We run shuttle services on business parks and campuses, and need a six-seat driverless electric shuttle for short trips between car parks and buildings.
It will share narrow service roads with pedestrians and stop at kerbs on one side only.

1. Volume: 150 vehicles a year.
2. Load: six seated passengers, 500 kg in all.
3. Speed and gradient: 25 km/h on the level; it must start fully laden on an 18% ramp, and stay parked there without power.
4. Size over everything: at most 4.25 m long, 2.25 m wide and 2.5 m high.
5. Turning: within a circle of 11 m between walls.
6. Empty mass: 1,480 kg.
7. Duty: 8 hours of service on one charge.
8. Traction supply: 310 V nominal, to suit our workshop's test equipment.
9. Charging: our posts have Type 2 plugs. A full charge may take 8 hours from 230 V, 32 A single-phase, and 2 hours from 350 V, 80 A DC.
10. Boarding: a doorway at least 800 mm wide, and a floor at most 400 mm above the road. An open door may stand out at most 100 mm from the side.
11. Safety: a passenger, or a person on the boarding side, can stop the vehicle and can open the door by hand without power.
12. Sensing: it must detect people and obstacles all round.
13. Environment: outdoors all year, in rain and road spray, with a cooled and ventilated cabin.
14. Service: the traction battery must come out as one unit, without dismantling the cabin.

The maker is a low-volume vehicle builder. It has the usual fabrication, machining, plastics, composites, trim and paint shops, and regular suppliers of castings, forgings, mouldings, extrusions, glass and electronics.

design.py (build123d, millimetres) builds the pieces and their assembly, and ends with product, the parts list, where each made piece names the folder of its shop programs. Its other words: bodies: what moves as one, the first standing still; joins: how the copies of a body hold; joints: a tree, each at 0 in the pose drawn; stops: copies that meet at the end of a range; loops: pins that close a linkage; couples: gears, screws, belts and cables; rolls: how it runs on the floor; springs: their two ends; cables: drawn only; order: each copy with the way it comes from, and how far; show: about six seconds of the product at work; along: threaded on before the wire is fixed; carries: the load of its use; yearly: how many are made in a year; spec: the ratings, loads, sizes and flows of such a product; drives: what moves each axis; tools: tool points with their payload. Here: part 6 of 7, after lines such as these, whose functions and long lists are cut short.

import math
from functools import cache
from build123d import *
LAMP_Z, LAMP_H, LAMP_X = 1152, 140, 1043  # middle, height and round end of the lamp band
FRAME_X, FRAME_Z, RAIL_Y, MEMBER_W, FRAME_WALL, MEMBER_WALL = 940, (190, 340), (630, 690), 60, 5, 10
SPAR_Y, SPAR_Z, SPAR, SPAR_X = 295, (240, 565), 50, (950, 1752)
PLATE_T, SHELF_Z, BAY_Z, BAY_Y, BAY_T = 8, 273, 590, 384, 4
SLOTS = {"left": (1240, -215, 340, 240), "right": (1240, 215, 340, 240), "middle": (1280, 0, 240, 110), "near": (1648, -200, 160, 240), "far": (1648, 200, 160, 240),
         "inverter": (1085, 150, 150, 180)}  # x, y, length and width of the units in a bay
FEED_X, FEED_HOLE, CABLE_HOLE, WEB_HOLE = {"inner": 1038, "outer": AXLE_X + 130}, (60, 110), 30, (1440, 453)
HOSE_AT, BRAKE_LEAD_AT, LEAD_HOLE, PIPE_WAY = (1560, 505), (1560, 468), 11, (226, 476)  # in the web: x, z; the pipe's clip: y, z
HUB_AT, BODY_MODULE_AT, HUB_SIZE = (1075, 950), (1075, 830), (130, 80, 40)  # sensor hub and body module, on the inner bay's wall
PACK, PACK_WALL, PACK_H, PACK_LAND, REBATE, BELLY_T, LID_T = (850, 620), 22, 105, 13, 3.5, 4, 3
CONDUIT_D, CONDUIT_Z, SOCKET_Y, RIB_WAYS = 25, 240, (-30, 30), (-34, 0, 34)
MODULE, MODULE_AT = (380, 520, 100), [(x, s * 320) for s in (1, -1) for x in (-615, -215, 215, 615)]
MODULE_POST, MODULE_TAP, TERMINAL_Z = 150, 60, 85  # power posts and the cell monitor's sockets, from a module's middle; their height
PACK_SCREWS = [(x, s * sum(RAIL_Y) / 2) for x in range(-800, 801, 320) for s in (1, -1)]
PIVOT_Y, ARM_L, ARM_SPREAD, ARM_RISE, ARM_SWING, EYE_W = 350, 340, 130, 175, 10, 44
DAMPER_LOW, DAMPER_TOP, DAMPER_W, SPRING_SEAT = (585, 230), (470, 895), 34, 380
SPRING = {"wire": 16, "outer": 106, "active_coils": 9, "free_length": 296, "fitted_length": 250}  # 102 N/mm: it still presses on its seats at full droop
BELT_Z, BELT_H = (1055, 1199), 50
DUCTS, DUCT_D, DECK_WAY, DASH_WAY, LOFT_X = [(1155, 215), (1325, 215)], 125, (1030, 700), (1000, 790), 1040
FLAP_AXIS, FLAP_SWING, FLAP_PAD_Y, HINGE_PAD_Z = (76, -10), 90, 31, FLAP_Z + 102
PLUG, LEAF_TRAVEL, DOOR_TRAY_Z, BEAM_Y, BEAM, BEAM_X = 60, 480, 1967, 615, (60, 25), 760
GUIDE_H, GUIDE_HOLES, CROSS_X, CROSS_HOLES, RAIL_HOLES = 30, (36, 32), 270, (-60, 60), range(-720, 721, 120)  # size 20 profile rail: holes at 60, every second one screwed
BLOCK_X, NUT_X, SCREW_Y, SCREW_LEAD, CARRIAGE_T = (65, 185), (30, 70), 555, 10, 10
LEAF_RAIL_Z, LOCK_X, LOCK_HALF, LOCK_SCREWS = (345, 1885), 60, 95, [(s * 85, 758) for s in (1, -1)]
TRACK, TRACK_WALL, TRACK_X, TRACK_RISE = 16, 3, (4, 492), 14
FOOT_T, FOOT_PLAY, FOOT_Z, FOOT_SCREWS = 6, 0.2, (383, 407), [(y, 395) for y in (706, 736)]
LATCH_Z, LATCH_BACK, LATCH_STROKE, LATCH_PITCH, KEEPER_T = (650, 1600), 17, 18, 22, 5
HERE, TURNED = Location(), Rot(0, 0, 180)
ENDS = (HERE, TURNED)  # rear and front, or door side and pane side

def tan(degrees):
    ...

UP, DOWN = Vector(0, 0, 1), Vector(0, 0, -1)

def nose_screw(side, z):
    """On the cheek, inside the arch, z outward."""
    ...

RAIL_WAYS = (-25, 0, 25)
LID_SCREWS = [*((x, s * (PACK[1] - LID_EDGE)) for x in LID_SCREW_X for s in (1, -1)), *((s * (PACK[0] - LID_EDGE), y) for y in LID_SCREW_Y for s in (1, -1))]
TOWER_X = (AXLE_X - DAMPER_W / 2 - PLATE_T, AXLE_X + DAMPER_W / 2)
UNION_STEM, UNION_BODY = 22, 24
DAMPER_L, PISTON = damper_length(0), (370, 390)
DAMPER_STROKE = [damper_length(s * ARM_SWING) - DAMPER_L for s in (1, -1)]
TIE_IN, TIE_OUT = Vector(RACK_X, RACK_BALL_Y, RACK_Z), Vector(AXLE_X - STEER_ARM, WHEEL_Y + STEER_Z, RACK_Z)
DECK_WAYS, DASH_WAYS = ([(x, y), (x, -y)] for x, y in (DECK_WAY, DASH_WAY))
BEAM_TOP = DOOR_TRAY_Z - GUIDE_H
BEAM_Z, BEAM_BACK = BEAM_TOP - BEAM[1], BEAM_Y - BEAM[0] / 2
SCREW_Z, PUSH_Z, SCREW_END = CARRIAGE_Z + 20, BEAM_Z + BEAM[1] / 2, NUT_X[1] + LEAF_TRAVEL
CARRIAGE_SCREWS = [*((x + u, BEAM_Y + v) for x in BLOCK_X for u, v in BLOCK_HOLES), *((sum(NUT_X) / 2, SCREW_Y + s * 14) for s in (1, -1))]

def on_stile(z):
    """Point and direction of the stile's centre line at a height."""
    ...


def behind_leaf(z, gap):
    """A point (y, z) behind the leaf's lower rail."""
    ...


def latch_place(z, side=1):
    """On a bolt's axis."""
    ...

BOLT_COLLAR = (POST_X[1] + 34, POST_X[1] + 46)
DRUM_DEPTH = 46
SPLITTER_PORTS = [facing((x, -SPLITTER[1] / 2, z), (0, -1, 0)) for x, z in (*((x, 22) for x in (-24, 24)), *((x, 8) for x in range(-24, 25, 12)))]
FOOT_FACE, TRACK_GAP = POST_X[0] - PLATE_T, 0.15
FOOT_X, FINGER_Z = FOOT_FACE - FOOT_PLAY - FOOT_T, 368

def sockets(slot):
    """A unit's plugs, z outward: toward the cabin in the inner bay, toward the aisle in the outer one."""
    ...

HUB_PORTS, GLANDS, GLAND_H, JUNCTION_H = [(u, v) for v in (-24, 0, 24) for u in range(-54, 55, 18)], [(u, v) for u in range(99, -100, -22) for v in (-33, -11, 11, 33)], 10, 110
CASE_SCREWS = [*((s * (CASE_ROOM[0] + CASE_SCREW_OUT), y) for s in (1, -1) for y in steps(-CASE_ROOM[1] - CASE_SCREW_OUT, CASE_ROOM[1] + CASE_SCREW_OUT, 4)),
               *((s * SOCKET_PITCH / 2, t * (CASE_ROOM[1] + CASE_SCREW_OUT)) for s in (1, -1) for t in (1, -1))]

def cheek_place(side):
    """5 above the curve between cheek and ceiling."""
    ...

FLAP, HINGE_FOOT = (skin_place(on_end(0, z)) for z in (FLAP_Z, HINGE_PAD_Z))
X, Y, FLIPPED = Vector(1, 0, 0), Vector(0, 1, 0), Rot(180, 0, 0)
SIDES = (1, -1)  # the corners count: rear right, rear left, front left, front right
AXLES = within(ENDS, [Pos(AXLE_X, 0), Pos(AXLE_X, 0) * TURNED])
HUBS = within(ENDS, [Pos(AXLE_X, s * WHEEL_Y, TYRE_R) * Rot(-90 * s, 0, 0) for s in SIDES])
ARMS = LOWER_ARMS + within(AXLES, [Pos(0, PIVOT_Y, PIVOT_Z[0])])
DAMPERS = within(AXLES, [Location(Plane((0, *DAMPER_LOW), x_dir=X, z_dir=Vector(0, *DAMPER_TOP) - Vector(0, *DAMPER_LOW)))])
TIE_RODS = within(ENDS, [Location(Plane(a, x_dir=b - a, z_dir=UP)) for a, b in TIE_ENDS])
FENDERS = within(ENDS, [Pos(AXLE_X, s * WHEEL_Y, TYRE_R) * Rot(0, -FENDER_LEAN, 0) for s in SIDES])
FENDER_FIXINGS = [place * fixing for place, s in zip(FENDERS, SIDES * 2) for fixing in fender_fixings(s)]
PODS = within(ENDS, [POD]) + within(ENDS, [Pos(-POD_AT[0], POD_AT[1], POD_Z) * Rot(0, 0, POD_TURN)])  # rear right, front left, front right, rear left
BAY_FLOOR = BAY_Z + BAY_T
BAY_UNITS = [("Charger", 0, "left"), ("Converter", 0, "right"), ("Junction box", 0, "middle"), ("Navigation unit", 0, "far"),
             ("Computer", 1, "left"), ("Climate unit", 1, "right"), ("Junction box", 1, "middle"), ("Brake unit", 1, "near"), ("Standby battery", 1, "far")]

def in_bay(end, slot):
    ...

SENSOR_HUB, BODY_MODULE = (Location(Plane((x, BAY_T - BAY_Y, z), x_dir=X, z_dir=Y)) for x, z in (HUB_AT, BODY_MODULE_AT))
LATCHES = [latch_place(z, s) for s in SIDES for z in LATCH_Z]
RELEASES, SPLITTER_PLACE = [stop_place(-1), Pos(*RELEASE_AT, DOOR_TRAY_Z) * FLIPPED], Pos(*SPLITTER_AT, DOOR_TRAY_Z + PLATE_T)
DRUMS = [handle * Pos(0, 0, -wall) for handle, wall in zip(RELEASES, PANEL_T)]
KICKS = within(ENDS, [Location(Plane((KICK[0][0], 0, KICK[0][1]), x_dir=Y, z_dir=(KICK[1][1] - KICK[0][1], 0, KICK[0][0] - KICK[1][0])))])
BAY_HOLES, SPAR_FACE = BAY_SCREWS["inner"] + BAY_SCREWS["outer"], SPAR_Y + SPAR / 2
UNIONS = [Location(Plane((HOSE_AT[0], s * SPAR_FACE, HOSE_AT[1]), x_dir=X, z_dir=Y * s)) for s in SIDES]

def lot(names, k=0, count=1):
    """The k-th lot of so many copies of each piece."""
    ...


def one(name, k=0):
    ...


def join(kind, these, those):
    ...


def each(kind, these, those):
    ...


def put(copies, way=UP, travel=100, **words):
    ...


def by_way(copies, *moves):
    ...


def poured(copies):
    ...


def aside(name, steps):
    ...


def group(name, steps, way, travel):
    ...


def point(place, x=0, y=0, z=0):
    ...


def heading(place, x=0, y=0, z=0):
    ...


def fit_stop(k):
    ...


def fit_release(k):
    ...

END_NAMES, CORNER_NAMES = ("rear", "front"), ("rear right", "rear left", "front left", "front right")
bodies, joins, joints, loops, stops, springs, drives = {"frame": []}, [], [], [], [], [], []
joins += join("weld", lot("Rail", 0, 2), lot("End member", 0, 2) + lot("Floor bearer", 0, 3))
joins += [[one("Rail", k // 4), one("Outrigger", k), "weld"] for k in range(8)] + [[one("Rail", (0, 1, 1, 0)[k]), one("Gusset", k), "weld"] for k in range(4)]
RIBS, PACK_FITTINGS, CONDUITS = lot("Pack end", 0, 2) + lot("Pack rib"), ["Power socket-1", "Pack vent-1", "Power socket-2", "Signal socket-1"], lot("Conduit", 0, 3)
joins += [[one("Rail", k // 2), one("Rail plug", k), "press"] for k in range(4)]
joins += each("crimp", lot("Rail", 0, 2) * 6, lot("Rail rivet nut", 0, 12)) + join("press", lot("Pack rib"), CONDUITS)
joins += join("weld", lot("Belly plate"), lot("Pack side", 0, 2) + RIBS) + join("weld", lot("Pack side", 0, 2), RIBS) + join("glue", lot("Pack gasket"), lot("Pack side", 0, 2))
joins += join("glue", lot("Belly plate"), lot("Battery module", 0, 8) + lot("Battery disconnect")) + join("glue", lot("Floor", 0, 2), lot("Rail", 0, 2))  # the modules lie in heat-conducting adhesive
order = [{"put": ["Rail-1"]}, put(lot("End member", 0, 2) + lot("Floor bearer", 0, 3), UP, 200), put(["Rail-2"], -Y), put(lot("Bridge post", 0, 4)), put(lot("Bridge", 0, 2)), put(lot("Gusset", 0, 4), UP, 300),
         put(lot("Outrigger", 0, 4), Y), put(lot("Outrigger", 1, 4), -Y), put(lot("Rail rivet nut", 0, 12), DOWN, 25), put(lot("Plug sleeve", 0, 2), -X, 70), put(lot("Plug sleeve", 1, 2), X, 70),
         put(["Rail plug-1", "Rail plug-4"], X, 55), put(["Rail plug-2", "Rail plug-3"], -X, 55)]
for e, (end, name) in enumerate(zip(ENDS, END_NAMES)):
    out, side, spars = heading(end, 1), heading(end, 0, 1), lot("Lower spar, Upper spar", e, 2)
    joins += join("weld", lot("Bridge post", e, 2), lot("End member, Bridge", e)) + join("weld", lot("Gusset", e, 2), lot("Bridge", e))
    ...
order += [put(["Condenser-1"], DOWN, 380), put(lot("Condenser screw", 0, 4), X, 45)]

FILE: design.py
# the four corners
for k, name in enumerate(CORNER_NAMES):
    hub, damper, axle, upper = HUBS[k], DAMPERS[k], AXLES[k], k + 4
    out, along, lean = heading(hub, 0, 0, 1), heading(axle, 1), heading(damper, 0, 0, 1)
    guard = one(("Fender", "Fender B")[k % 2], k // 2)
    arm = lambda a: lot("Wishbone, Wishbone plate, Ball housing", a) + lot("Bush eye, Pivot bush, Ball joint dowel", a, 2) + lot("Ball joint screw", a, 3)
    stud = lambda a: lot("Ball stud, Taper sleeve, Stud washer, Stud nut", a)
    bodies[f"{name} lower arm"] = arm(k) + lot("Damper lug", k, 2) + lot("Damper bolt, Damper bolt washer, Damper nut, Damper nut washer", 2 * k)
    bodies[f"{name} upper arm"] = arm(upper)
    bodies[f"{name} upright"] = (lot("Upright, Spindle, Stator carrier, Feed-through, Signal feed-through, Stator, Resolver stator, Bearing inner, Spindle nut, Caliper, Steering arm, Tie rod stud", k) + [guard] + stud(k) + stud(upper)
                                 + lot("Caliper screw, Steering arm dowel, Fender stay, Fender pad, Fender washer, Fender collar, Fender screw", k, 2)
                                 + lot("Steering arm screw, Stay screw, Stator screw, Spindle dowel", k, 4) + lot("Spindle screw, Spindle washer, Carrier screw", k, 5))
    bodies[f"{name} wheel"] = (lot("Hub, Bearing outer, Bearing retainer, Resolver rotor, Drum, Rotor, Motor cover, Cover O-ring, Lip seal, Brake disc, Hub nose, Rim, Tyre, Valve, Wheel disc, Disc pin, Cap washer, Wheel cap, Cap badge", k)
                               + lot("Rotor dowel", k, 2) + lot("Brake dowel, Hub nose screw", k, 3) + lot("Retainer screw, Cover dowel", k, 4) + lot("Drum screw, Wheel bolt", k, 5) + lot("Brake disc screw", k, 6) + lot("Cover screw", k, 8))
    bodies |= {f"{name} tie rod": lot("Tie rod", k), f"{name} damper": lot("Damper tube, Spring seat, Spring", k), f"{name} damper rod": lot("Damper rod", k)}
    joins += [[one("Wishbone", a), one("Wishbone plate", a), "weld"] for a in (k, upper)] + join("weld", lot("Wishbone plate", k), lot("Damper lug", k, 2))
    for a in (k, upper):
        joins += join("weld", lot("Wishbone", a), lot("Bush eye", a, 2)) + each("press", lot("Bush eye", a, 2), lot("Pivot bush", a, 2)) + join("press", lot("Wishbone plate", a), lot("Ball joint dowel", a, 2))
        joins += join("press", lot("Upright", k), lot("Taper sleeve", a))
    joins += each("glue", lot("Spindle, Wheel cap", k), lot("Signal feed-through, Cap badge", k)) + join("press", lot("Hub nose", k), lot("Disc pin", k))
    joins += each("glue", lot("Stator carrier, Hub, Spindle, Drum", k), lot("Resolver stator, Resolver rotor, Feed-through, Rotor", k)) + each("press", lot("Hub, Motor cover", k), lot("Bearing outer, Lip seal", k))
    joins += join("press", lot("Spindle", k), lot("Spindle dowel", k, 4)) + join("press", lot("Drum", k), lot("Rotor dowel", k, 2) + lot("Cover dowel", k, 4)) + join("press", lot("Motor cover", k), lot("Brake dowel", k, 3))
    joins += [[one("Motor cover", k), one("Cover O-ring", k), "press"]]  # stretched into its groove
    joins += join("glue", [guard], lot("Fender pad", k, 2)) + each("glue", lot("Fender stay", k, 2) * 2, lot("Fender pad, Fender washer", k, 2)) + join("press", lot("Upright", k), lot("Steering arm dowel", k, 2))
    joints += [
        {"name": f"{name} suspension", "type": "hinge", "on": "frame", "moves": f"{name} lower arm", "at": point(ARMS[k]), "axis": list(along), "range": [-ARM_SWING, ARM_SWING]},
        {"name": f"{name} upper pivot", "type": "hinge", "on": "frame", "moves": f"{name} upper arm", "at": point(ARMS[upper]), "axis": list(along)},
        {"name": f"{name} kingpin", "type": "ball", "on": f"{name} lower arm", "moves": f"{name} upright", "at": point(ARMS[k], 0, ARM_L), "axis": list(UP)},
        {"name": f"{name} tie rod", "type": "ball", "on": f"{END_NAMES[k // 2]} rack", "moves": f"{name} tie rod", "at": point(TIE_RODS[k]), "axis": list(heading(TIE_RODS[k], 1))},
        {"name": f"{name} damper eye", "type": "hinge", "on": f"{name} lower arm", "moves": f"{name} damper", "at": point(damper), "axis": list(along)},
        {"name": f"{name} damper", "type": "slide", "on": f"{name} damper", "moves": f"{name} damper rod", "at": point(damper, 0, 0, PISTON[1]), "axis": list(lean), "range": [round(d, 2) for d in DAMPER_STROKE]},
        {"name": f"{name} wheel", "type": "hinge", "on": f"{name} upright", "moves": f"{name} wheel", "at": point(hub), "axis": list(Y)},
    ]
    loops += [{"between": [f"{name} upper arm", f"{name} upright"], "type": "ball", "at": point(ARMS[upper], 0, ARM_L), "axis": list(UP)},
              {"between": [f"{name} tie rod", f"{name} upright"], "type": "ball", "at": point(TIE_RODS[k], (TIE_OUT - TIE_IN).length), "axis": list(UP)},
              {"between": [f"{name} damper rod", "frame"], "at": point(damper, 0, 0, DAMPER_L), "axis": list(along)}]
    stops += [{"joint": f"{name} suspension", "at": s * ARM_SWING, "between": lot("Damper rod, Damper tube", k)} for s in SIDES]
    springs += [{"copy": one("Spring", k), "from": [f"{name} damper", point(damper, 0, 0, SPRING_SEAT)], "to": [f"{name} damper rod", point(damper, 0, 0, SPRING_SEAT + SPRING["fitted_length"])]}]
    drives += [{"joint": f"{name} wheel", "by": lot("Stator, Rotor", k), "rated": 150, "peak": 450, "speed": 1290, "brake": True}]  # the caliper's parking brake

    def bolt_through(kind, n, count, way):
        return [put(lot(f"{kind} {piece}", n, count), way * s, travel) for piece, s, travel in (("bolt washer", 1, 15), ("bolt", 1, 95), ("nut washer", -1, 32), ("nut", -1, 30))]

    def hang(a, kind, way):
        steps = [lot("Wishbone", a), put(lot("Wishbone plate", a), way, 30), *([put(lot("Damper lug", k, 2))] if a == k else []), put(lot("Bush eye", a, 2), -out, 50),
                 *(put(lot("Pivot bush", 2 * a + i), heading(ARMS[a], s), 50) for i, s in enumerate(SIDES))]
        return [*group(f"{name} {kind} arm", steps, out, 420), *(step for i, s in enumerate(SIDES) for fore in [heading(ARMS[a], s)] for step in bolt_through("Pivot", 2 * a + i, 1, fore))]

    def ball_joint(a, way):
        return [put(lot("Taper sleeve", a), way, 45), put(lot("Ball housing, Ball stud", a), way, 75), *(by_way(lot(piece, a), -way * rise, -out * 60) for piece, rise in (("Stud washer", 30), ("Stud nut", 23.5)))]

    rotor = group(f"{name} rotor", [lot("Hub", k), put(lot("Bearing outer, Bearing inner", k), -out, 50), put(lot("Bearing retainer", k), -out, 20), put(lot("Retainer screw", k, 4), -out, 20), put(lot("Resolver rotor", k), -out, 40),
                                    put(lot("Drum", k), out, 120), put(lot("Drum screw", k, 5), out, 30), put(lot("Rotor dowel", k, 2) + lot("Cover dowel", k, 4), -out, 80), put(lot("Rotor", k), -out, 70)], out, 110)
    cover = group(f"{name} cover", [lot("Motor cover", k), put(lot("Lip seal", k), -out, 20), put(lot("Brake dowel", k, 3), -out, 25), put(lot("Cover O-ring", k), out, 20)], -out, 90)
    order += hang(k, "lower", DOWN)
    order += group(f"{name} coil-over", [lot("Damper tube, Damper rod", k), put(lot("Spring", k), -lean, 660), put(lot("Spring seat", k), -lean, 420)], out + UP * 0.1, 200)
    order += [*bolt_through("Damper", k, 2, along), *hang(upper, "upper", UP)]
    order += group(f"{name} steering link", [lot("Tie rod socket, Tie rod, Tie rod stud", k), put(lot("Steering arm", k), UP, 40)], out, 450)
    order += group(f"{name} corner", [
        lot("Spindle", k), put(lot("Spindle dowel", 2 * k, 2), -out, 25), put(lot("Spindle dowel", 2 * k + 1, 2), out, 110), put(lot("Stator carrier", k), out, 100), put(lot("Carrier screw", k, 5), out, 115),
        put(lot("Feed-through, Signal feed-through, Stator", k), out, 115), put(lot("Stator screw", k, 4), -out, 25), put(lot("Resolver stator", k), out, 65), *rotor,
        put(lot("Spindle nut", k), out, 40), put(lot("Hub nose", k), out, 30), put(lot("Hub nose screw", k, 3), out, 45), *cover, put(lot("Cover screw", k, 8), -out, 30), put(lot("Brake disc", k), -out, 60), put(lot("Brake disc screw", k, 6), -out, 40),
        put(lot("Upright", k), -out, 30), put(lot("Spindle washer", k, 5) + lot("Steering arm dowel", k, 2), -out, 25), put(lot("Spindle screw", k, 5), -out, 70), put(lot("Caliper", k), heading(hub, 1), 100), put(lot("Caliper screw", k, 2), -out, 50),
        *ball_joint(k, DOWN), *ball_joint(upper, UP), put(lot("Fender stay", k, 2), -out, 220), put(lot("Stay screw", k, 4), -out, 30)], out, 220)
    order += [*(put(lot("Ball joint dowel", a, 2) + lot("Ball joint screw", a, 3), way, 30) for a, way in ((k, DOWN), (upper, UP))), by_way(lot("Steering arm screw", k, 4), -out * 70, UP * 80, heading(hub, -700)),
              put(lot("Fender pad, Fender washer", k, 2)), put([guard], heading(FENDERS[k], 0, 0, 1), 300),
              *(put(lot(piece, n), heading(FENDER_FIXINGS[n], 0, 0, 1), 25) for n in (2 * k, 2 * k + 1) for piece in ("Fender collar", "Fender screw")),
              put(lot("Rim, Tyre, Valve", k), out, 260), put(lot("Wheel bolt", k, 5), out, 60), put(lot("Disc pin", k), out, 20), put(lot("Wheel disc", k), out, 40), put(lot("Cap washer", k), out, 20),
              put(lot("Wheel cap", k), out, 40), put(lot("Cap badge", k), out, 20)]

# bays, battery, floor and bumpers
for e, (end, name) in enumerate(zip(ENDS, END_NAMES)):
    blocks, nuts = lot("Nose block", e, 4), {"Inner bay": lot("Inner bay nut", e, 12), "Outer bay": lot("Outer bay nut", e, 8)}
    joins += join("weld", lot("Outer bay", e), blocks) + join("press", lot("Inner bay", e), lot("Bay wall nut", e, 8)) + each("press", lot("Inner bay, Outer bay, Deck", e), lot("Oval grommet", e, 3))
    for i, bay in enumerate(nuts):
        joins += join("press", lot(bay, e), nuts[bay])
        welds = [put(blocks[j::2], heading(end, 0, s), 20) for j, s in enumerate(SIDES)] if i else [put(lot("Bay wall nut", e, 8), heading(end, 0, -1), 10)]
        order += group(f"{name} {bay.lower()}", [lot(bay, e), *welds, put(nuts[bay], DOWN, 10), put(lot("Oval grommet", 3 * e + i), UP, 15)], UP, 400)
order += [put(lot("Bay screw", 0, 16), UP, 25), put([one(name, end if name == "Junction box" else 0) for name, end, slot in BAY_UNITS], UP, 480), put(lot("Unit screw", 0, 4 * len(BAY_UNITS)), UP, 20)]
order += [put(lot(name, e, count), Y * s, 30) for e, s in enumerate(SIDES) for name, count in (("Sensor hub, Body module", 1), ("Sensor hub screw, Body module screw", 4))] + [put(lot("Fresh air duct"), -Y, 60)]
joins += [["Controller cover-1", "Case seal-1", "glue"], ["Inner bay-2", "Fresh air duct-1", "press"]]
case = group("controller cover", [lot("Controller cover"), put(lot("Case socket", 0, 3), Y, 30), by_way(lot("Case nut", 0, 3), -Y * 12, DOWN * 50), put(lot("Case seal"), DOWN, 10)], UP, 50)
order += group("controller", [lot("Controller base"), put(lot("Standoff", 0, 4), UP, 15), put(lot("Controller board"), UP, 15), put(lot("Board screw", 0, 4), UP, 15), *case, put(lot("Case screw", 0, len(CASE_SCREWS)), UP, 60)], UP, 480)
order += [put(lot("Controller screw", 0, 4), UP, 20)]
order += group("battery", [lot("Belly plate"), put(lot("Pack side", 0, 2)), put(RIBS, UP, 130), put(CONDUITS, X, 50),
                           *(step for e, way in enumerate((X, -X)) for step in (put(PACK_FITTINGS[2 * e : 2 * e + 2], way, 40), put(lot("Socket nut", e, 2), -way, 15))),
                           put(lot("Battery module", 0, 8) + lot("Battery disconnect"), UP, 130), put(lot("Pack gasket"), UP, 20), put(lot("Pack lid"), UP, 20), put(lot("Lid screw", 0, len(LID_SCREWS)), UP, 20)], DOWN, 180)
order += [put(lot("Pack washer", 0, len(PACK_SCREWS)), DOWN, 15), put(lot("Pack screw", 0, len(PACK_SCREWS)), DOWN, 30), put(["Power plug-1"], X, 140), put(["Power plug-2", "Signal plug-1"], -X, 140), poured(lot("Floor bead", 0, 2)),
          *(by_way(lot("Floor", e), UP * 100, X * (-85 * s), UP * 300) for e, s in enumerate(SIDES)), put(lot("Body mount", 0, 8), UP, 150), put(["Sill seal-1"], Y, 20), put(["Sill seal-2"], -Y, 20), put(lot("Bulkhead seal", 0, 2), UP, 350)]
for e, (end, name) in enumerate(zip(ENDS, END_NAMES)):
    out = heading(end, 1)
    order += [put(lot("Radar", e), out, 30), put(lot("Radar screw", e, 4), -out, 25), put(lot(("Charge inlet", "Fast inlet")[e]), out, 50), put(lot("Inlet screw", e, 2), out, 20), put(lot("Absorber", e), out, 30), put(lot("Bumper spacer", e, 2), out, 50), put(lot("Bumper", e), out, 250),
              put(lot("Bumper collar", e, 2), out, 20), put(lot("Bumper screw", e, 2), out, 70), put([*lot("Sonar", e, 4), one("Camera", e)], out, 45)]

# cabin cage, benches and door drive
cage = [["Sill-1"], put(lot("Hoop", 0, 2)), put(["Sill-2"], DOWN), put(lot("Header", 0, 2), UP, 200), put(lot("Door post", 0, 2), Y, 200), put(["Door tray-1"], DOWN), put(lot("Inner bow, Outer bow", 0, 2), UP, 200), put(lot("Bench side", 0, 4), UP, 50),
        put(lot("Sill sleeve", 0, 8), DOWN, 115), put(lot("Threshold", 0, 2), UP, 30), put(lot("Foot bracket", 0, 2), UP, 20), put(lot("Lidar post", 0, 8), UP, 20),
        put(lot("Upper pane stay, Lower pane stay", 0, 4), -Y, 30), put(lot("Upper pane flange, Lower pane flange"), -Y, 100)]
for level_name, beam in (("Upper", "Header-2"), ("Lower", "Sill-2")):
    joins += join("weld", lot(f"{level_name} pane stay", 0, 4), [beam, *lot(f"{level_name} pane flange")]) + join("weld", lot(f"{level_name} pane flange"), lot("Hoop", 0, 2)) + join("glue", lot(f"{level_name} pane flange"), lot("Frame bead, Pane bead"))
joins += join("weld", lot("Sill"), lot("Threshold", 0, 2)) + each("weld", lot("Threshold", 0, 2), lot("Foot bracket", 0, 2)) + join("crimp", lot("Sill"), lot("Sill rivet nut", 0, 2)) + [["Door tray-1", "Grommet-13", "press"]]
joins += join("weld", lot("Hoop", 0, 2), lot("Sill, Header", 0, 2)) + join("weld", lot("Door post", 0, 2), lot("Sill, Header")) + join("weld", lot("Header", 0, 2), lot("Inner bow, Outer bow", 0, 2))
joins += join("weld", lot("Door tray"), lot("Header") + lot("Inner bow", 0, 2)) + [[one("Sill", (0, 1, 1, 0)[k]), one("Bench side", k), "weld"] for k in range(4)]
fittings = [put(lot("Sill rivet nut", 0, 2), UP, 20), put(["Grommet-13"], UP, 15)]
for e, end in enumerate(ENDS):
    out, side, liners = heading(end, 1), heading(end, 0, 1), lot("Arch liner A, Arch liner B", e)
    joins += join("weld", lot("Hoop", e), lot("Bulkhead, Lower belt, Upper belt", e) + lot("Pillar, Pod bracket", e, 2) + lot("Lidar post", e, 4)) + join("weld", lot("Deck, Bulkhead", e), liners) + join("press", lot("Hatch", e), lot("Return duct", e))
    joins += [[one(a, e), one(b, e), "weld"] for a, b in (("Deck", "Lower belt"), ("Dash", "Upper belt"), ("Deck", "Bulkhead"))] + join("weld", lot("Dash", e), lot("Pillar", e, 2))
    joins += each("weld", lot("Pillar", e, 2), lot("Pod bracket", e, 2)) + join("weld", lot("Bench beam", e, 2), lot("Bench side, Armrest", e, 2)) + join("weld", lot("Sill", e), lot("Sill sleeve", e, 4))
    on_deck, on_dash = lot("Lamp nut", e, 4) + lot("Grommet", 3 * e + 1, 2), lot("Grommet", 3 * e + 2, 2)
    joins += join("press", lot("Bulkhead", e), lot("Hatch nut", e, 6)) + join("press", lot("Deck", e), on_deck) + join("press", lot("Dash", e), on_dash + lot("Air duct", e, 2))
    cage += [put(lot("Bench beam", e, 2)), put(lot("Armrest", e, 2)), put(lot("Bulkhead", e), out), put(lot("Lower belt, Upper belt", e), out), put(lot("Deck", e), DOWN, 60), put(lot("Dash", e), UP, 60), put(liners, out),
             put(lot("Pillar", e, 2), out), put([one("Pod bracket", 2 * e)], side, 150), put([one("Pod bracket", 2 * e + 1)], -side, 150)]
    kick = heading(KICKS[e], 0, 0, 1)
    fittings += [put(lot("Hatch nut", e, 6), out, 10), put(on_deck + on_dash + lot("Oval grommet", 3 * e + 2), UP, 15), put(lot("Hatch", e), -out, 30), put(lot("Hatch screw", e, 6), -out, 15), put(lot("Return duct", e), -out, 110),
                 by_way(lot("Seat", e, 3), -out * 650, -Y * 1600), put(lot("Seat screw", e, 12), DOWN, 125), by_way(lot("Kick panel", e), -out * 70, UP * 60, -out * 150), put(lot("Kick panel screw", e, 4), kick, 25),
                 put(lot("Display", e), DOWN), put(lot("Display screw", e, 2), out, 35), put(lot("Lamp module, Lamp module B", e), DOWN, 150), put(lot("Lamp screw", e, 4), DOWN, 20)]
fittings += [put(lot("Cabin lamp"), DOWN, 200), put(lot("Cabin lamp screw", 0, 2), X, 35), put(lot("Cabin lamp screw", 1, 2), -X, 35)]
fittings += [put(lot("Cross rail, Cross block", k), DOWN) for k in (0, 1)] + [put(lot("Cross rail screw", 0, 4), DOWN, 35), put(lot("Door beam"), DOWN), put(lot("Beam screw", 0, 8), DOWN, 40)]
fittings += [put(lot("Door rail") + lot("Leaf block", 0, 4), DOWN), put(lot("Door rail screw", 0, len(RAIL_HOLES)), DOWN, 35)]
fittings += group("door screw", [lot("Ball screw") + lot("Ball nut", 0, 2), put(["Screw support-1"], X, 110), put(["Screw support-2"], -X, 50), put(lot("Door motor, Door motor hub"), X, 70)], DOWN, 100)
fittings += [put(lot("Door latch, Latch bolt", k), heading(place, 1), 75) for k, place in enumerate(LATCHES)] + [put(lot("Latch screw", e, 4), X * -s, 55) for e, s in enumerate(SIDES)]
fittings += [put(lot("Support screw", 0, 6), -Y, 70), put(lot("Release splitter"), UP, 40), put(lot("Release screw", 0, 2), DOWN, 25), put(lot("Foot lock"), UP, 30), put(lot("Lock screw", 0, 2), UP, 25), *fit_stop(1), *fit_release(1)]
order += group("cabin", cage + fittings, UP, 1000) + [by_way(lot("Body washer", e, 4), UP * 3, Y * s * 12, UP * 260, Y * s * 300) for e, s in enumerate(SIDES)]
order += [put(lot("Body bolt", 0, 8), UP, 140), put(lot("Air duct", 0, 4), UP, 340)]

# skins, glass, lamps and sensors
QUARTERS = [f"Quarter {name}-1" for name in CORNER_NAMES]
FRAMES = ["Door frame rear-1", "Pane frame rear-1", "Pane frame front-1", "Door frame front-1"]
LAMPS = [("A", 0), ("B", 1), ("A", 1), ("B", 0)]  # hand and copy of each corner's side lamp and pod
# Buttons and lamps are fitted to their panels first, so that nothing but the jig's own moves comes between a bead and what it holds.
SKINS = [f"@{CORNER_NAMES[0]} quarter", *QUARTERS[1:3], f"@{CORNER_NAMES[3]} quarter"]
order += [aside(f"{CORNER_NAMES[k]} quarter", [[QUARTERS[k]], *fitting]) for k, fitting in ((0, fit_stop(0)), (3, fit_release(0)))]
for k, (hand, n) in enumerate(LAMPS):
    out = heading(HUBS[k], 0, 0, 1)
    order += [aside(f"{CORNER_NAMES[k]} side lamp", [lot(f"Side lens {hand}", n), put(lot(f"Light bar {hand}", n), out, 30), put(lot(f"LED strip {hand}", n), -out, 30)])]
order += [poured(lot(name, 0, 2)) for name in ("Hoop bead", "Lower belt bead, Upper belt bead", "Pillar bead A, Pillar bead B")] + [put(lot("Screen", e), X * s + UP, 200) for e, s in enumerate(SIDES)]
order += [put(lot(name, e), X * s, 250) for e, s in enumerate(SIDES) for name in ("End bezel", "Corner lens A, Corner lens B, Fascia")] + [poured(lot("Inner bow bead, Outer bow bead", 0, 2)), put(lot("Roof"), UP, 150)]
for e, (corners, beads, panes) in enumerate((((0, 3), "Narrow bead rear, Narrow bead front", [put(lot("Narrow pane rear, Narrow pane front"), Y, 120)]), ((1, 2), "Frame bead", []))):
    out = Y * SIDES[e]
    order += [poured(lot("Sill bead", e) + lot(beads)), *panes, put(lot("Header strip, Sill strip", e), out, 120), put([one("Side sonar", k) for k in corners], out, 30), put([SKINS[k] for k in corners], out, 350),
              *(put([FRAMES[k]], out, 100) for k in corners), put([one(f"Side bezel {LAMPS[k][0]}", LAMPS[k][1]) for k in corners], out, 200), put([f"@{CORNER_NAMES[k]} side lamp" for k in corners], out, 200), put(lot("Marker lamp", 1 - e), out, 20)]
for k, ((hand, n), quarter_copy, frame) in enumerate(zip(LAMPS, QUARTERS, FRAMES)):
    e, out, pod = k // 2, heading(HUBS[k], 0, 0, 1), (0, 3, 1, 2)[k]
    bezel, lens, light, strip, bowl, cap, seal = (one(f"{name} {hand}", n) for name in ("Side bezel", "Side lens", "Light bar", "LED strip", "Pod bowl", "Pod cap", "Pod seal"))
    joins += join("glue", lot("Lower belt bead, Upper belt bead", e), [quarter_copy, bezel, lens]) + join("glue", [strip], [lens, light])
    joins += join("glue", lot("Hoop bead", e), [quarter_copy, frame, one("Side sonar", k)]) + join("glue", [quarter_copy], [one(f"Pillar bead {'AB'[k % 2]}", e), one("Sill bead", (0, 1, 1, 0)[k])])
    joins += join("glue", [one("Pod ring", pod)], [bowl, cap]) + join("glue", [seal], [bowl, quarter_copy]) + [[bowl, one("Camera", 2 + pod), "glue"]] + join("glue", [one("Cheek pad", k)], [one("Nose", e), one("Cheek camera", k)])
    dome = [put([one("Pod dome", pod - 1)], DOWN, 20)] if pod in (1, 2) else []
    joins += [[bowl, step["put"][0], "glue"] for step in dome]
    order += group(f"{CORNER_NAMES[k]} pod", [[bowl], put([one("Camera", 2 + pod)], heading(PODS[pod], 0, 1), 50), *dome, put(lot("Pod spine", k), UP, 40), put(lot("Spine screw", k), UP, 40),
                                              put([one("Pod ring", pod)], UP, 20), put([cap], UP, 20)], out, 150)
    order += [by_way(lot("Pod screw", k, 2), DOWN * 60, -out * 300, heading(ENDS[e], -700), -Y * 1600), poured([seal])]
joins += join("glue", lot("Marker lamp", 0, 2), ["Hoop bead-2"]) + join("glue", lot("Frame bead, Pane bead"), lot("Hoop", 0, 2)) + each("glue", lot("Pane bead, Frame bead, Frame bead"), lot("Side pane, Pane frame rear, Pane frame front"))
for e, (end, name) in enumerate(zip(ENDS, END_NAMES)):
    out, bows = heading(end, 1), lot("Inner bow bead, Outer bow bead", e)
    band, pads, flap = lot("End bezel, Corner lens A, Corner lens B, Fascia", e), lot("Tape pad", e, 2), end * FLAP
    bodies[f"{name} flap"] = [*lot("Flap arm, Nose flap", e), pads[0]]
    joints += [{"name": f"{name} flap", "type": "hinge", "on": "frame", "moves": f"{name} flap", "at": point(flap, 0, *FLAP_AXIS), "axis": list(heading(flap, -1)), "range": [0, FLAP_SWING], "holds_by": lot("Flap arm, Flap hinge", e)}]
    stops += [{"joint": f"{name} flap", "at": angle, "between": lot("Flap arm, Flap hinge", e)} for angle in (0, FLAP_SWING)]
    joins += [[one(f"{tube} bead", e), one(tube, e), "glue"] for tube in ("Hoop", "Lower belt", "Upper belt", "Inner bow", "Outer bow", "Sill")] + [[one(f"Pillar bead {h}", e), one("Pillar", 2 * e + i), "glue"] for i, h in enumerate("AB")]
    joins += join("glue", bows, lot("Roof") + lot("Header strip", 0, 2)) + join("glue", lot("Screen", e), lot("Hoop bead, Upper belt bead, Pillar bead A, Pillar bead B", e))
    joins += join("glue", lot("Lower belt bead, Upper belt bead", e), band) + each("glue", pads * 2, lot("Nose flap, Nose, Flap arm, Flap hinge", e))
    joins += each("glue", lot("Corner lens A, Corner lens B", e), lot("Lens bead A, Lens bead B", e)) + join("glue", lot(f"Seam bead {name}"), lot(f"Door frame {name}, Header strip, Quarter {name} right"))
    joins += each("glue", lot("Sill strip, Header strip", e), lot("Sill bead, Roof seam", e)) + join("glue", lot("Fascia", e), lot("Band camera", e, 2)) + join("glue", lot("Roof"), lot("Hoop bead, Hood gasket, Roof seam", e))
    joins += join("glue", lot(f"Narrow bead {name}"), [*lot(f"Narrow pane {name}, Door frame {name}"), *lot("Door post, Hoop", e)])
    order += [put(lot("Band camera", e, 2), out, 40), poured(lot("Roof seam, Lens bead A, Lens bead B", e))]
    order += group(f"{name} nose", [lot("Nose", e), put(pads[1:], -out, 300), put(lot("Flap hinge, Flap arm", e), -out, 300), put(pads[:1], out, 20), put(lot("Nose flap", e), out, 20),
                                    *(put([one(piece, 2 * e + i)], heading(end * cheek_place(s), 0, 0, 1), 40) for i, s in enumerate(SIDES) for piece in ("Cheek pad", "Cheek camera"))], out, 400)
    order += [put(lot(piece, 2 * e + i, 2), heading(end * nose_screw(s, 0), 0, 0, 1), 25) for i, s in enumerate(SIDES) for piece in ("Nose collar", "Nose screw")]
    order += [poured(lot("Hood gasket", e)), *group(f"{name} lidar", [lot("Lidar", e), put(lot("Lidar plate", e), DOWN, 10), put(lot("Lidar screw", e, 4), DOWN, 20)], UP, 60), put(lot("Lidar plate screw", e, 4) + lot("Antenna")[e:], UP, 60),
              aside(f"{name} hood", [lot("Hood", e), put(lot("Hood post", e, 2), DOWN, 90)]), by_way([f"@{name} hood"], out * 16, UP * 150),
              *(by_way(lot(piece, e, 2), DOWN * 400, out * -700, Y * 1500) for piece in ("Hood washer", "Hood screw"))]
joins += [["Antenna-1", "Hood gasket-1", "glue"], ["Charge button-1", "Nose-2", "glue"]] + join("glue", lot("Seam bead"), ["Header strip-2", *lot("Pane frame rear, Pane frame front, Quarter rear left, Quarter front left")])
order += [put(lot("Charge button"), -X, 20), poured(lot("Seam bead, Seam bead rear, Seam bead front"))]

# the door
bodies["door beam"] = lot("Door beam, Door rail, Plug rod, Door motor, Drive cover") + lot("Drive cover screw", 0, 4) + lot("Cross block, Screw support", 0, 2) + lot("Beam screw", 0, 8) + lot("Door rail screw", 0, len(RAIL_HOLES)) + lot("Support screw", 0, 6)
bodies["door screw"] = lot("Ball screw, Door motor hub")
UNLATCHED = {f"{end} {height} latch": LATCH_STROKE for end in END_NAMES for height in ("lower", "upper")}
for k, (name, place) in enumerate(zip(UNLATCHED, LATCHES)):
    bodies[name] = lot("Latch bolt", k)
    joints += [{"name": name, "type": "slide", "on": "frame", "moves": name, "at": point(place, BOLT_COLLAR[0]), "axis": list(heading(place, 1)), "range": [0, LATCH_STROKE]}]
    stops += [{"joint": name, "at": travel, "between": lot("Latch bolt, Door latch", k)} for travel in (0, LATCH_STROKE)]
    drives += [{"joint": name, "by": lot("Door latch, Latch bolt", k), "rated": 20, "peak": 35, "speed": 100}]
joints += [{"name": "door plug", "type": "slide", "on": "frame", "moves": "door beam", "at": [0, BEAM_Y, BEAM_TOP], "axis": list(Y), "range": [0, PLUG], "after": UNLATCHED},
           {"name": "door screw", "type": "hinge", "on": "door beam", "moves": "door screw", "at": [0, SCREW_Y, SCREW_Z], "axis": list(X)}]
stops += [{"joint": "door plug", "at": at_end, "between": ["Plug rod-1", "Plug actuator-1"]} for at_end in (0, PLUG)]
hanging = []
for e, (s, name) in enumerate(zip(SIDES, END_NAMES)):
    panels, stiles, rails = lot(f"Door pane {name}, Door top {name}, Door bottom {name}"), lot("Meeting stile, Stile", e), lot("Leaf rail", e, 2)
    button, keepers, bosses, lips = lot("Door button", 0, 2)[2 * e :], lot("Latch keeper", e, 2), lot("Hanger boss", e, 3), lot("Lower safety lip, Upper safety lip")[2 * e :]
    edge, fixings = lot(("Safety edge", "Safety edge B")[e]), [lot(piece, e, 4) for piece in ("Stile rivet nut", "Keeper washer", "Keeper screw")]
    joins += join("glue", lot(f"Leaf seal {name}"), panels) + join("glue", button, panels[:1]) + join("crimp", stiles[1:], fixings[0]) + join("weld", stiles[:1], bosses) + join("glue", lot(f"Carriage {name}"), lips)
    bodies[f"{name} leaf"] = [*panels, *stiles, *rails, *button, *keepers, *bosses, *edge, *lips, *sum(fixings, []), *lot(f"Leaf bead {name}, Leaf seal {name}, Carriage {name}"), *lot("Lock plate, Foot track, Ball nut", e), *lot("Leaf block", e, 2), *lot("Hanger screw", e, 3), *lot("Carriage screw", e, len(CARRIAGE_SCREWS))]
    joins += join("weld", stiles, rails) + join("weld", lot("Foot track", e), rails[:1]) + join("glue", lot(f"Leaf bead {name}"), panels + stiles) + join("glue", edge, stiles[:1]) + join("glue", lot("Lock plate", e), rails[:1])
    joints += [{"name": f"{name} leaf", "type": "slide", "on": "door beam", "moves": f"{name} leaf", "at": [s * BLOCK_X[0], BEAM_Y, BEAM_Z], "axis": list(X * s), "range": [0, LEAF_TRAVEL], "after": {**UNLATCHED, "door plug": PLUG}}]
    stops += [{"joint": f"{name} leaf", "at": 0, "between": [one("Ball nut", e), "Ball screw-1"]}, {"joint": f"{name} leaf", "at": LEAF_TRAVEL, "between": lot("Ball nut, Screw support", e)}]
    order += [aside(f"{name} leaf", [stiles[:1], put(rails, X * s, 30), put(stiles[1:], X * s, 30), put(lot("Foot track", e) + bosses, -Y, 20), *(put(copies, X * s, 20) for copies in (fixings[0], keepers, *fixings[1:])),
                                     put(lot(f"Carriage {name}"), X * -s, 30), put(lot("Hanger screw", e, 3), X * -s, 50), *(put([lip], UP * t, 180) for lip, t in zip(lips, (-1, 1))), put(edge, X * -s, 70), put(lot("Lock plate", e), -Y, 20),
                                     poured(lot(f"Leaf bead {name}")), put(panels, Y, 120), put(lot(f"Leaf seal {name}") + button[:1], Y, 120), *(put([copy], -Y, 60) for copy in button[1:])])]
    hanging += [by_way(lot("Carriage screw", e, len(CARRIAGE_SCREWS)), DOWN * 250, -Y * 1700)]
    finger, lean = [round(c, 3) for c in (s * (FOOT_X + FOOT_T / 2), *behind_leaf(FINGER_Z + 5, TRACK_GAP + TRACK / 2))], Vector(0, *tuple(on_stile(LEAF_RAIL_Z[0])[1])[:2])
    bodies[f"{name} foot arm"] = lot("Foot arm", e)
    joints += [{"name": f"{name} foot arm", "type": "slide", "on": "frame", "moves": f"{name} foot arm", "at": [finger[0], *FOOT_SCREWS[0]], "axis": list(Y), "range": [0, PLUG], "after": UNLATCHED}]
    stops += [{"joint": f"{name} foot arm", "at": travel, "between": [one("Foot arm", e), bush]} for travel, bush in zip((PLUG, 0), lot("Foot collar", e, 2))]
    loops += [{"between": [f"{name} leaf", f"{name} foot arm"], "type": "slot", "at": finger, "axis": list(lean), "along": list(X)}]
    hanging += [put(lot("Foot arm", e), lean, 30), put(lot("Foot collar", e, 2), X * -s, 15), put(lot("Foot screw", e, 2), X * -s, 25)]
# the leaves' edges overlap, so both go in together; the keepers are then set to the bolts
order += group("door", [["@rear leaf"], put(["@front leaf"], -X, 80)], Y, 400)
order[-1]["aside"] = {bolt: [s * LATCH_STROKE, 0, 0] for e, s in enumerate(SIDES) for bolt in lot("Latch bolt", e, 2)}
order += hanging
order += [by_way(lot("Drive cover"), -Y * 80, DOWN * 250, -Y * 1600), by_way(lot("Drive cover screw", 0, 4), UP * 15, -Y * 100, DOWN * 300, -Y * 1500), by_way(lot("Plug actuator, Plug rod"), -Y * 100, DOWN * 250, -Y * 1500),
          put(lot("Actuator screw", 0, 4), DOWN, 20), poured(lot("Pane bead")), put(lot("Side pane"), -Y, 120)]
drives += [{"joint": "door plug", "by": ["Plug actuator-1", "Plug rod-1"], "rated": 400, "peak": 600, "speed": 50, "brake": True},
           {"joint": "rear leaf", "by": ["Door motor-1", "Door motor hub-1"], "rated": 150, "peak": 300, "speed": 160}]  # the driver allows 150 N when closing; once released and plugged out, the leaves push by hand
couples = [{"follows": "door screw", "drive": "rear leaf", "ratio": -360 / SCREW_LEAD, "between": ["Ball screw-1", "Ball nut-1"], "unit": True},
           {"follows": "front leaf", "drive": "door screw", "ratio": -SCREW_LEAD / 360, "between": ["Ball nut-2", "Ball screw-1"], "unit": True}]

# Rails and who is on them
#   310 V, a 125 A fuse and 2 x 25 mm2 for each end: LFP pack, through the contactors of the disconnect unit, to a junction box at each end. From there: four inverters (60 A peak each),
#     converter and climate unit. Each inverter feeds one hub motor, and reads its resolver and winding sensor over a lead of their own.
#   Cells: each module's monitor reads and balances its twelve cells and reads its thermistors. An isolated bus runs in a ring from the BMS through all eight and back;
#     the BMS opens the contactors for one cell out of its limits, or a silent monitor.
#   Charging: the rear inlet takes 230 V, 29 A straight to the charger, which feeds the rear box. The front inlet takes DC, 80 A (10 W a metre of cable), through contactors in the front box that shut only on a locked plug.
#   24 V, 125 A: the converter at the rear, and the standby battery at the front beside brake unit and computer; each is fused at its own box, and either alone steers and brakes.
#     Two 25 mm2 cores join the boxes (79 A, 0.5 V lost). Two steering actuators (30 A each, own drivers), brake unit (17 A), computer (13 A), two body modules,
#     plug actuator and door motor with encoder (4 A, own drivers), displays, sensor hubs, navigation unit, controller.
#   Body modules, on the body bus: each switches its end's two parking brake motors (a bridge each, 8 A for a second), head and tail lamps and LED strips. The front one also switches
#     the four latch solenoids (2 A each), foot lock, cabin lamp, markers and condenser fans (7 A, two outputs), and reads the four bolt switches and the foot lock's door contacts.
#     The controller drives off only when all six say shut, and opens the door or charges only with the parking brakes on: these hold without power, whatever the stop loop does.
#   Stop loop, two channels: A in the plus lead of the pack's contactor coils and the boxes' safety relays, B in their return. Each runs through one contact of the two stop buttons and
#     the two release handles, and through a force-guided relay of its own on the controller. A short between the channels blows the loop's fuse; the controller reads both, and both relays,
#     and won't start while they disagree. Either channel, opened, cuts traction, steering, door drives and foot lock; the brake unit, which stays on the standby battery, stops the vehicle,
#     and the body modules close the parking brakes.
#   Emergency release: each handle has a Bowden cable to the splitter, and this has one to each latch and one to the plug actuator's hand release. The door is then pushed or pulled open.
#   Earth: from each inlet's lead to the junction box, and from there to the frame; pack and cage are bonded to it through their bolted faces.
#   Sensors: cameras (12 V over coax), lidar, radar and sonars end on the sensor hub of their end; Ethernet joins the hubs, the computer and the navigation unit.
#   Controller board: three CAN buses (traction and brakes, steering, body), shared out in the boxes. Radio: safety edges and buttons to the door motor's driver, and from there over the body bus.
# Brake pipes and hoses, Bowden cables, the refrigerant lines and the condensate hose are listed with the cables.
ORANGE, SIGNAL, RED = "#e06a14 rubber", "black rubber", "#b01818 rubber"


def cable(d, finish, corners, place=HERE):
    """Corners (x, y, z) or (x, y, z, body), rounded to three and a half diameters."""
    points, through = [(place * Pos(*c[:3])).position for c in corners], []
    runs = [b - a for a, b in zip(points, points[1:])]
    for k, (p, c) in enumerate(zip(points, corners)):
        before, after = runs[max(k - 1, 0)], runs[min(k, len(runs) - 1)]
        setback = min(3.5 * d * tan(before.get_angle(after) / 2), before.length * (0.9 if k == 1 else 0.48), after.length * (0.9 if k == len(runs) - 1 else 0.48))
        for run, s in ((before, -1), (after, 1))[: 2 if setback > 0.5 else 1]:
            through.append([c[3] if len(c) > 3 else "frame", [round(v, 1) for v in p + run.normalized() * s * setback], [round(v, 3) for v in run.normalized()]])
    return {"d": d, "finish": finish, "through": through}


def riser(x, y, *heights):
    return [(x, y, z) for z in heights]


def straight(place, *reach):
    """Points along a place's z."""
    return [tuple(point(place, 0, 0, z)) for z in reach]


def other_end(corners):
    return [(-x, -y, z) for x, y, z in corners]


def plug(slot, k, reach=55, side=1, rise=0):
    """The way out of a unit's socket."""
    x, y, *_ = SLOTS[slot]
    return straight(Pos(x, side * y, rise + (SHELF_Z if slot == "inverter" else BAY_FLOOR)) * sockets(slot)[k], 12, 12 + reach)


def from_box(e):
    """Out of the next free gland of a junction box."""
    return straight(in_bay(0, "middle") * Pos(*free_glands[e].pop(), JUNCTION_H), GLAND_H, 70)


def from_hub(e):
    return straight(SENSOR_HUB * Pos(*free_ports[e].pop(), HUB_SIZE[2]), GLAND_H, 60)


def from_module(e):
    return straight(BODY_MODULE * Pos(*free_outputs[e].pop(), HUB_SIZE[2]), GLAND_H, 60)


def under_bay(e):
    """Down the next free place in the inner bay's grommet."""
    return riser(*free_ways[e].pop(), BAY_FLOOR + JUNCTION_H + 70, UNDER_Z)


def to_rail(side, k):
    """From under the bay, over the strap and under the flange's wing, into a rail plug's way."""
    z, turn = sum(FRAME_Z) / 2 + RAIL_WAYS[k], BAY_Y - 24 + 12 * k
    corners = [(FEED, 200, UNDER_Z + 12 * k), (FEED - 15, turn, UNDER_Z + 12 * k), (FLANGE_WAY, turn, z), (FLANGE_WAY, sum(RAIL_Y) / 2, z), (FRAME_X - 80, sum(RAIL_Y) / 2, z)]
    return [(x, side * y, z) for x, y, z in corners]


def through_rail(side, k, rear, front):
    return [*rear, *to_rail(side, k), *other_end([*front, *to_rail(-side, k)])[::-1]]


def to_aisle(y, z):
    """Through the tower plates' windows."""
    return [(TOWER_X[0] - 35, y, z), (TOWER_X[1] + 45, y, z)]

def to_loft(y):
    return riser(LOFT_X, y, BELT_Z[0] - 90, LOFT_Z)


def to_hoop(side, y):
    return [*to_loft(side * y), *riser(*DASH_WAYS[side < 0], LOFT_Z + 40, 1400)]


def down_post(side, x, *heights):
    """Over the door beam, and down behind a narrow pane."""
    return [(side * x, BEAM_Y - 140, CEILING_Z), (side * x, 765, CEILING_Z), *(tuple(point(latch_place(z, side), x)) for z in (1800, *heights))]


def from_handle(k, x, reach=50):
    """Out of the back of a release handle's drum."""
    return straight(DRUMS[k] * Pos(x, 0), -DRUM_DEPTH, -DRUM_DEPTH - reach)


def from_splitter(k, y):
    """Out over the tray's inner edge, to y."""
    x, _, z = start = straight(SPLITTER_PLACE * SPLITTER_PORTS[k], 12)[0]
    return [start, (x, y, z)]


FEED, OUTER_FEED, DISCONNECT_X, INSIDE = *FEED_X.values(), MODULE_AT[3][0], PACK[0] - PACK_WALL - 9
UNDER_Z, FLANGE_WAY, LOFT_Z, CEILING_Z, BOX_BACK = 440, SPAR_X[0] + 8, LAMP_Z - 30, DOOR_TRAY_Z - 15, SLOTS["middle"][0] + SLOTS["middle"][2] / 2
FEED_WAYS = [(FEED - 12, -42), (FEED - 18, -24), (FEED, 22), (FEED + 15, 22), *((FEED + dx, y) for y in (-8, 5, 40) for dx in (-15, 0, 15))]
free_glands, free_ports, free_outputs, free_ways = ([list(places) for end in ENDS] for places in (GLANDS, HUB_PORTS, HUB_PORTS, FEED_WAYS))

# in the pack: the feeds, the signal lead, the series links of 25 mm2, and the cell monitors' bus
POST_Z, RIB_LOW = FRAME_Z[0] + TERMINAL_Z, CONDUIT_Z - 5.5
cables = [cable(20, ORANGE, [(DISCONNECT_X + 140, SOCKET_Y[0], CONDUIT_Z), (INSIDE, SOCKET_Y[0], CONDUIT_Z)]),
          cable(20, ORANGE, [(DISCONNECT_X - 140, 0, CONDUIT_Z), (-680, 0, CONDUIT_Z), (-770, SOCKET_Y[1], CONDUIT_Z), (-INSIDE, SOCKET_Y[1], CONDUIT_Z)]),
          cable(6, SIGNAL, [(DISCONNECT_X - 140, SOCKET_Y[0], RIB_LOW), (-740, SOCKET_Y[0], RIB_LOW), (-INSIDE, SOCKET_Y[0], CONDUIT_Z)])]
links, taps = ([(x + s * reach, math.copysign(50, y), POST_Z) for x, y in (*MODULE_AT[3::-1], *MODULE_AT[4:]) for s in ((1, -1) if y > 0 else (-1, 1))] for reach in (MODULE_POST, MODULE_TAP))
cables += [cable(11, ORANGE, [a, (a[0], a[1] * 0.4, a[2] + 4), (b[0], b[1] * 0.4, b[2] + 4), b]) for a, b in zip(links[1::2], links[2::2]) if a[0] * b[0] > 0]
cables += [cable(11, ORANGE, [(-65, s * 46, POST_Z), (-65, s * RIB_WAYS[2], CONDUIT_Z + 4.5), (65, s * RIB_WAYS[2], CONDUIT_Z + 4.5), (65, s * 46, POST_Z)]) for s in SIDES]
cables += [cable(11, ORANGE, [(x, y * 0.92, z), (DISCONNECT_X + 120, y * 0.6, z - 1)]) for x, y, z in (links[0], links[-1])]
cables += [cable(4, SIGNAL, [a, *((x, y * 0.76, POST_Z + 14 if a[0] * b[0] > 0 else RIB_LOW) for x, y, z in (a, b)), b]) for a, b in zip(taps[1::2], taps[2::2])]
cables += [cable(4, SIGNAL, [(x, y, z), (x, y * 0.4, z + 10), (x, y * 0.2, z - 5)]) for x, y, z in (taps[0], taps[-1])]

# from end to end: 24 V plus and minus, and CAN with the stop loop, in the left rail; Ethernet and the rear brakes' pipe in the right one
cables += [cable(d, finish, through_rail(-1, k, *([*from_box(e), *under_bay(e)] for e in (0, 1)))) for k, (d, finish) in enumerate(((11, RED), (11, SIGNAL), (9, SIGNAL)))]
cables += [cable(7, SIGNAL, through_rail(1, 0, *([*from_hub(e), *under_bay(e)] for e in (0, 1))))]
BRAKE_PORTS = [(SLOTS["near"][0] + dx, SLOTS["near"][1] + SLOTS["near"][3] / 2, BAY_FLOOR + 130) for dx in (-40, 0)]
# each brake circuit comes through its clip to the tee in one web, and a cross pipe goes on to the union in the other
BRANCH_Y = SPAR_FACE + 7 - UNION_BODY
from_tee = [(HOSE_AT[0] - 16, BRANCH_Y, HOSE_AT[1]), (1490, BRANCH_Y, HOSE_AT[1]), (1450, *PIPE_WAY), (1300, *PIPE_WAY)]
to_port = lambda k, y: [(1100, y - 30, 740), (BRAKE_PORTS[k][0], y, BRAKE_PORTS[k][2]), BRAKE_PORTS[k]]
cables += [cable(4.75, "copper", through_rail(1, 2, from_tee, [*to_port(0, -45)[::-1], *under_bay(1)])), cable(4.75, "copper", [*from_tee, (1090, 180, PIPE_WAY[1]), *under_bay(1)[::-1], *to_port(1, -36)], TURNED)]
cables += [cable(4.75, "copper", [straight(union, -UNION_BODY)[0] for union in UNIONS], end) for end in ENDS]
